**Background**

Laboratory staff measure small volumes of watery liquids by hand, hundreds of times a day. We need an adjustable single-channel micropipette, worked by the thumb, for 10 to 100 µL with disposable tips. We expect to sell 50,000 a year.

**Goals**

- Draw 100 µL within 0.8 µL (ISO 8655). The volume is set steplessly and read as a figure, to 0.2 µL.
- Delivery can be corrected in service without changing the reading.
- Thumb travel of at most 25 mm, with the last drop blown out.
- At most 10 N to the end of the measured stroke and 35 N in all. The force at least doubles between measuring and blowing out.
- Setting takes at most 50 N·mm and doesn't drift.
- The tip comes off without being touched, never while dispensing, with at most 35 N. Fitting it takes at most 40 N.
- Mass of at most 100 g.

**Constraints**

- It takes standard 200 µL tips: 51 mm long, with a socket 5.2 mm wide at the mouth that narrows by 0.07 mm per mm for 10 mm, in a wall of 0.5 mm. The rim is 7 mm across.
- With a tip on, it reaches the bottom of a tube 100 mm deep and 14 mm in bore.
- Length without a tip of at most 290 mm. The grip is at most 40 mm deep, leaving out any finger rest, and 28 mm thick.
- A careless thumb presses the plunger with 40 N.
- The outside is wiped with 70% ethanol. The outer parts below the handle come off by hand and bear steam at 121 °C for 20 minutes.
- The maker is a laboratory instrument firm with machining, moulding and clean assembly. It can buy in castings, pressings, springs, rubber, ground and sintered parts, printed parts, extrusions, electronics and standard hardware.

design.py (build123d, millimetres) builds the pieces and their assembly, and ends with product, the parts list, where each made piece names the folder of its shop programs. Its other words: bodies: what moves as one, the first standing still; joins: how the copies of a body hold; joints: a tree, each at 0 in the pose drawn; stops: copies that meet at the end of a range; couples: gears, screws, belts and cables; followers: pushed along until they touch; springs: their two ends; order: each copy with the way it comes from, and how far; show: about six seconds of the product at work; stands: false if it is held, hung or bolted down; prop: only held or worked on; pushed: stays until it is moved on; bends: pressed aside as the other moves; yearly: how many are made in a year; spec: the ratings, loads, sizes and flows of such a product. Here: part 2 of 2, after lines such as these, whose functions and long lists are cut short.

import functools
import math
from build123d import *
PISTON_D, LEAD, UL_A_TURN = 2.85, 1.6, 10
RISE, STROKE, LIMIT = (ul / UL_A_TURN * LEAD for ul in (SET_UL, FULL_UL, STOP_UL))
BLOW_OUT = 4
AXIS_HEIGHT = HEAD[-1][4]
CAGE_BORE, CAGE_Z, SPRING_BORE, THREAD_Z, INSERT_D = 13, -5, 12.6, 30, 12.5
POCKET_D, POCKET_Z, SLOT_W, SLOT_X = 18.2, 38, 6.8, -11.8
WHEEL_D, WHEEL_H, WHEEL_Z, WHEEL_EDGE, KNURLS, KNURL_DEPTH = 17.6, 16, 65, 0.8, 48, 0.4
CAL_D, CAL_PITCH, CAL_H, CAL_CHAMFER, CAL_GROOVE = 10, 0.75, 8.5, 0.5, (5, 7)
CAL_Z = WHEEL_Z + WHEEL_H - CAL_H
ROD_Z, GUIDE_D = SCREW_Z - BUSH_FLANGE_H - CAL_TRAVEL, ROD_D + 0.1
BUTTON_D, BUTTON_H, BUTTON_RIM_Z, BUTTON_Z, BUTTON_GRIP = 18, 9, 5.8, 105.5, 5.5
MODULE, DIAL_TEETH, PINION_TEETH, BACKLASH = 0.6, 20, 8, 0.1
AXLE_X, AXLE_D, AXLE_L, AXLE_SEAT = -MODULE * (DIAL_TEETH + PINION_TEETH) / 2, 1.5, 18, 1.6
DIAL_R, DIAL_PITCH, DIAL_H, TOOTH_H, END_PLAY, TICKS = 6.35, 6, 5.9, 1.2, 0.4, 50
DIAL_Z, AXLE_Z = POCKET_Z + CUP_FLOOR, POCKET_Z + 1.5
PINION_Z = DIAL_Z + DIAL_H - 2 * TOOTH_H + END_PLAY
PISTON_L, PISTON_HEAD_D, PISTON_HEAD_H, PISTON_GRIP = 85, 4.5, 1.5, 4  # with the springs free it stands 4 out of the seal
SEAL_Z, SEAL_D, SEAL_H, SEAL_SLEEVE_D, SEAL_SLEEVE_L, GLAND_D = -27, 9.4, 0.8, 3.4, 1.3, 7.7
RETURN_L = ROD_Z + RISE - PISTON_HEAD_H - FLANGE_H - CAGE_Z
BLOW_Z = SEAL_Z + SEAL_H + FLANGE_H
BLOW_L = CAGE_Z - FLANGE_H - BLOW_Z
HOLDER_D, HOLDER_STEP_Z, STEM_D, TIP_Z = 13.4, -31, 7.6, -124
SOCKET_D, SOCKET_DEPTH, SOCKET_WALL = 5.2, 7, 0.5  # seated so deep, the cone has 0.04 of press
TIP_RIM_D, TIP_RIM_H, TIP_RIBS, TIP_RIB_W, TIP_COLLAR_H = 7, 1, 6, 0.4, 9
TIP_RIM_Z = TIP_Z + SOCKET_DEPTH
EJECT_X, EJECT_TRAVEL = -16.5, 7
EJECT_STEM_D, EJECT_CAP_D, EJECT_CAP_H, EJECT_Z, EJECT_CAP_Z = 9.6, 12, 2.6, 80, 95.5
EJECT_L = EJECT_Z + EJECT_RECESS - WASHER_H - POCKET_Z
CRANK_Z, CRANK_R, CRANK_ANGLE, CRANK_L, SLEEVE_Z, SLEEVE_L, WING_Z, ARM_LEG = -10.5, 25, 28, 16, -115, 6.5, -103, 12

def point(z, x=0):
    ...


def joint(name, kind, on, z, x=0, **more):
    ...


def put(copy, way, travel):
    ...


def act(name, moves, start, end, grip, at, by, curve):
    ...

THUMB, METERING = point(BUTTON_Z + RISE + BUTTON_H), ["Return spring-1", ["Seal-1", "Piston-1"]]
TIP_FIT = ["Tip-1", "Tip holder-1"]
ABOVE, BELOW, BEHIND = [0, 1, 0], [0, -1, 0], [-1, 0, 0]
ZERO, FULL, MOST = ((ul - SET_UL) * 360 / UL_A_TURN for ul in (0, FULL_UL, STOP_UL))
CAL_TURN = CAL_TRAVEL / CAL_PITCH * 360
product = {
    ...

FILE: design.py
    "joints": [
        joint("volume", "screw", "frame", THREAD_Z, pitch=LEAD, range=[ZERO, MOST], holds_by=["Friction ring-1", "Body-1"]),
        # The calibration screw can be run right out, but past this range the piston rests on the bush
        joint("calibration", "screw", "volume", CAL_Z, pitch=CAL_PITCH, range=[-CAL_TURN, CAL_TURN], holds_by=["Brake ring-1", "Thumbwheel-1"]),
        # The round rod is also free to turn; its stroke is the set volume and the blow-out, here that of 100 microlitres
        joint("plunger", "slide", "calibration", CAL_Z, range=[-STROKE - BLOW_OUT, 0], after={"volume": FULL}),
        joint("piston", "slide", "frame", SEAL_Z, range=[-RISE - BLOW_OUT, LIMIT - RISE]),
        joint("blow-out", "slide", "frame", CAGE_Z, range=[-BLOW_OUT, 0]),
        joint("ejector", "slide", "frame", POCKET_Z, EJECT_X, range=[-EJECT_TRAVEL, 0]),
        joint("tip", "slide", "frame", TIP_Z, range=[-SOCKET_DEPTH, 0], loose=True, holds_by=TIP_FIT),
        *[joint(name, "hinge", "frame", DIAL_Z + (k + 0.5) * DIAL_PITCH) for k, name in enumerate(("units", "tens", "hundreds"))],
        *[joint(name, "hinge", "frame", PINION_Z + (k + 0.5) * DIAL_PITCH, AXLE_X) for k, name in enumerate(("first carry", "second carry"))],
    ],
    "stops": [
        {"joint": "volume", "at": ZERO, "between": ["Thumbwheel-1", "Counter cover-1"]},
        {"joint": "volume", "at": MOST, "between": ["Guide bush-1", "Thread insert-1"]},
        {"joint": "calibration", "at": -CAL_TURN, "between": ["Calibration screw-1", "Micrometer screw-1"]},
        {"joint": "plunger", "at": 0, "between": ["Operating rod-1", "Calibration screw-1"]},
        {"joint": "plunger", "at": -STROKE - BLOW_OUT, "between": ["Operating rod-1", "Piston-1"]},  # the piston then stands, through both positioners, on the next stop
        {"joint": "blow-out", "at": -BLOW_OUT, "between": ["Lower positioner-1", "Seal holder-1"]},
        {"joint": "ejector", "at": 0, "between": ["E-clip-1", "Body-1"]},
        {"joint": "ejector", "at": -EJECT_TRAVEL, "between": ["Ejector button-1", "Body-1"]},
    ],
    "couples": [
        {"follows": "units", "drive": "volume", "ratio": 1, "between": ["Units dial-1", "Micrometer screw-1"]},
        {"follows": "hundreds", "drive": "second carry", "ratio": -PINION_TEETH / DIAL_TEETH, "between": ["Counting dial-2", "Carry pinion-2"]},
    ],
    "followers": [
        {"joint": "piston", "between": ["Piston-1", "Operating rod-1"], "toward": 1},
        {"joint": "blow-out", "between": ["Lower positioner-1", "Upper positioner-1", "Body-1"], "toward": 1},
        {"joint": "first carry", "between": ["Carry pinion-1", "Units dial-1"], "pushed": True},
        {"joint": "tens", "between": ["Counting dial-1", "Carry pinion-1"], "pushed": True},  # in constant mesh, like the hundreds
        {"joint": "second carry", "between": ["Carry pinion-2", "Counting dial-1"], "pushed": True},
        {"joint": "tip", "between": ["Tip-1", "Ejector arm-1"], "pushed": True},
    ],
    "bends": [["Seal-1", "Piston-1"]],
    "springs": [
        {"copy": "Return spring-1", "from": ["blow-out", point(CAGE_Z)], "to": ["piston", point(CAGE_Z + RETURN_L)]},
        {"copy": "Blow-out spring-1", "from": ["frame", point(BLOW_Z)], "to": ["blow-out", point(BLOW_Z + BLOW_L)]},
        {"copy": "Ejector spring-1", "from": ["frame", point(POCKET_Z, EJECT_X)], "to": ["ejector", point(POCKET_Z + EJECT_L, EJECT_X)]},
    ],
    "order": [
        {"put": ["Thread insert-1"]}, put("Body-1", ABOVE, 10),  # body, thumbwheel and arm collar are moulded round their inserts, not slid on
        {"group": "counter", "steps": [{"put": ["Counter cup-1"]}, *[put(copy, ABOVE, 30) for copy in (
            "Axle-1", "Units dial-1", "Carry pinion-1", "Counting dial-1", "Carry pinion-2", "Counting dial-2", "Counter cover-1")]]},
        put("@counter", ABOVE, 70),
        {"group": "screw", "steps": [{"put": ["Micrometer screw-1"]}, put("Thumbwheel-1", ABOVE, 10), put("Friction ring-1", ABOVE, 12)]},
        put("@screw", ABOVE, 90), put("Guide bush-1", BELOW, 40), put("Operating rod-1", ABOVE, 95),
        {"group": "calibration", "steps": [{"put": ["Calibration screw-1"]}, put("Brake ring-1", BELOW, 6)]},
        put("@calibration", ABOVE, 40),
        {"group": "ejector rod", "steps": [{"put": ["Ejector rod-1"]}, put("E-clip-1", BEHIND, 6)]},
        put("@ejector rod", BELOW, 110), *[put(copy, ABOVE, 45) for copy in ("Ejector spring-1", "Washer-1", "Ejector button-1")],
        # The whole stack sits on the piston with its springs free; the tip holder then compresses them
        {"group": "piston", "steps": [{"put": ["Piston-1"]}, *[put(copy, BELOW, PISTON_L + 5) for copy in (
            "Upper positioner-1", "Return spring-1", "Lower positioner-1", "Blow-out spring-1", "Seal holder-1", "Seal-1", "O-ring-1")]]},
        put("@piston", BELOW, 30), put("Tip holder-1", BELOW, 70), put("Connecting nut-1", BELOW, 125),
        put("Push button-1", ABOVE, 10),
        {"group": "arm", "steps": [{"put": ["Ejector arm-1"]}, put("Arm collar-1", ABOVE, 10)]},
        put("@arm", BELOW, 150), put("Tip-1", BELOW, 10),
    ],
    "show": [
        {"move": {"volume": FULL}, "seconds": 2.5},
        {"move": {"plunger": -STROKE}, "seconds": 0.7}, {"move": {"plunger": 0}, "seconds": 0.8},
        {"move": {"plunger": -STROKE - BLOW_OUT}, "seconds": 0.8}, {"move": {"plunger": 0}, "seconds": 0.5},
        {"move": {"ejector": -EJECT_TRAVEL}, "seconds": 1, "steady": True}, {"move": {"ejector": 0}, "seconds": 0.4},
    ],
    "spec": {
        "size": [None, BUTTON_Z + BUTTON_H + RISE - TIP_Z, None], "grams": 92,
        "mates": [["Tip holder-1", "tip cone 200"]],
        # Only the disposable tip touches the sample. The others meet its vapour or go into the autoclave; the handle does neither, and works at 4 to 40 C
        "wetted": ["Tip-1", "Tip holder-1", "Seal-1", "O-ring-1", "Piston-1", "Connecting nut-1", "Ejector arm-1", "Arm collar-1"],
        "meets": ["water", "ethanol", "autoclave"], "range_c": [4, 121],
        "work": [{"drive": "plunger", "by": "finger", "out": "piston", "travel": STROKE + BLOW_OUT}],
        "loads": [{"joint": "plunger", "newtons": 40}, {"joint": "ejector", "newtons": 30}, {"joint": "volume", "newton_metres": 0.05},
                  {"on": "Tip holder-1", "newtons": 35, "way": ABOVE, "at": point(TIP_Z)}, {"on": "Ejector arm-1", "newtons": 20, "way": ABOVE, "at": point(SLEEVE_Z)}],
        "flows": [{"of": "air", "bar": 0.05, "in": point(TIP_Z + 1), "out": point(ROD_Z - PISTON_L - BLOW_OUT - 1), "bore": 1.5}],
        "acts": [
            act("volume dial", "volume", 0, FULL, "Thumbwheel-1", [0, WHEEL_Z + RISE + 4, AXIS_HEIGHT + WHEEL_D / 2],
                [["Friction ring-1", "Body-1"]], [[0, 35], [FULL, 35]]),
            act("tip on", "tip", -SOCKET_DEPTH, 0, "Tip-1", point(TIP_RIM_Z - TIP_COLLAR_H / 2),  # in use a rack bears the tip's collar
                [TIP_FIT], [[-SOCKET_DEPTH, 0], [-0.6, 0], [0, 33]]),
            act("plunger first stop", "plunger", 0, -STROKE, "Push button-1", THUMB, METERING, [[0, 5], [-STROKE, 7.8]]),
            act("draw", "plunger", -STROKE, 0, "Push button-1", THUMB, METERING, [[-STROKE, -4.8], [0, -2]]),
            act("plunger blow-out", "plunger", -STROKE, -STROKE - BLOW_OUT, "Push button-1", THUMB, [*METERING, "Blow-out spring-1"],
                [[-STROKE, 7.8], [-STROKE - 0.1, 18], [-STROKE - BLOW_OUT, 28]]),
            act("tip eject", "ejector", 0, -EJECT_TRAVEL, "Ejector button-1", point(EJECT_CAP_Z + EJECT_CAP_H, EJECT_X),
                ["Ejector spring-1", TIP_FIT], [[0, 7.5], [-2, 9], [-2.1, 29], [-2.7, 10], [-EJECT_TRAVEL, 13]]),
        ],
    },
}
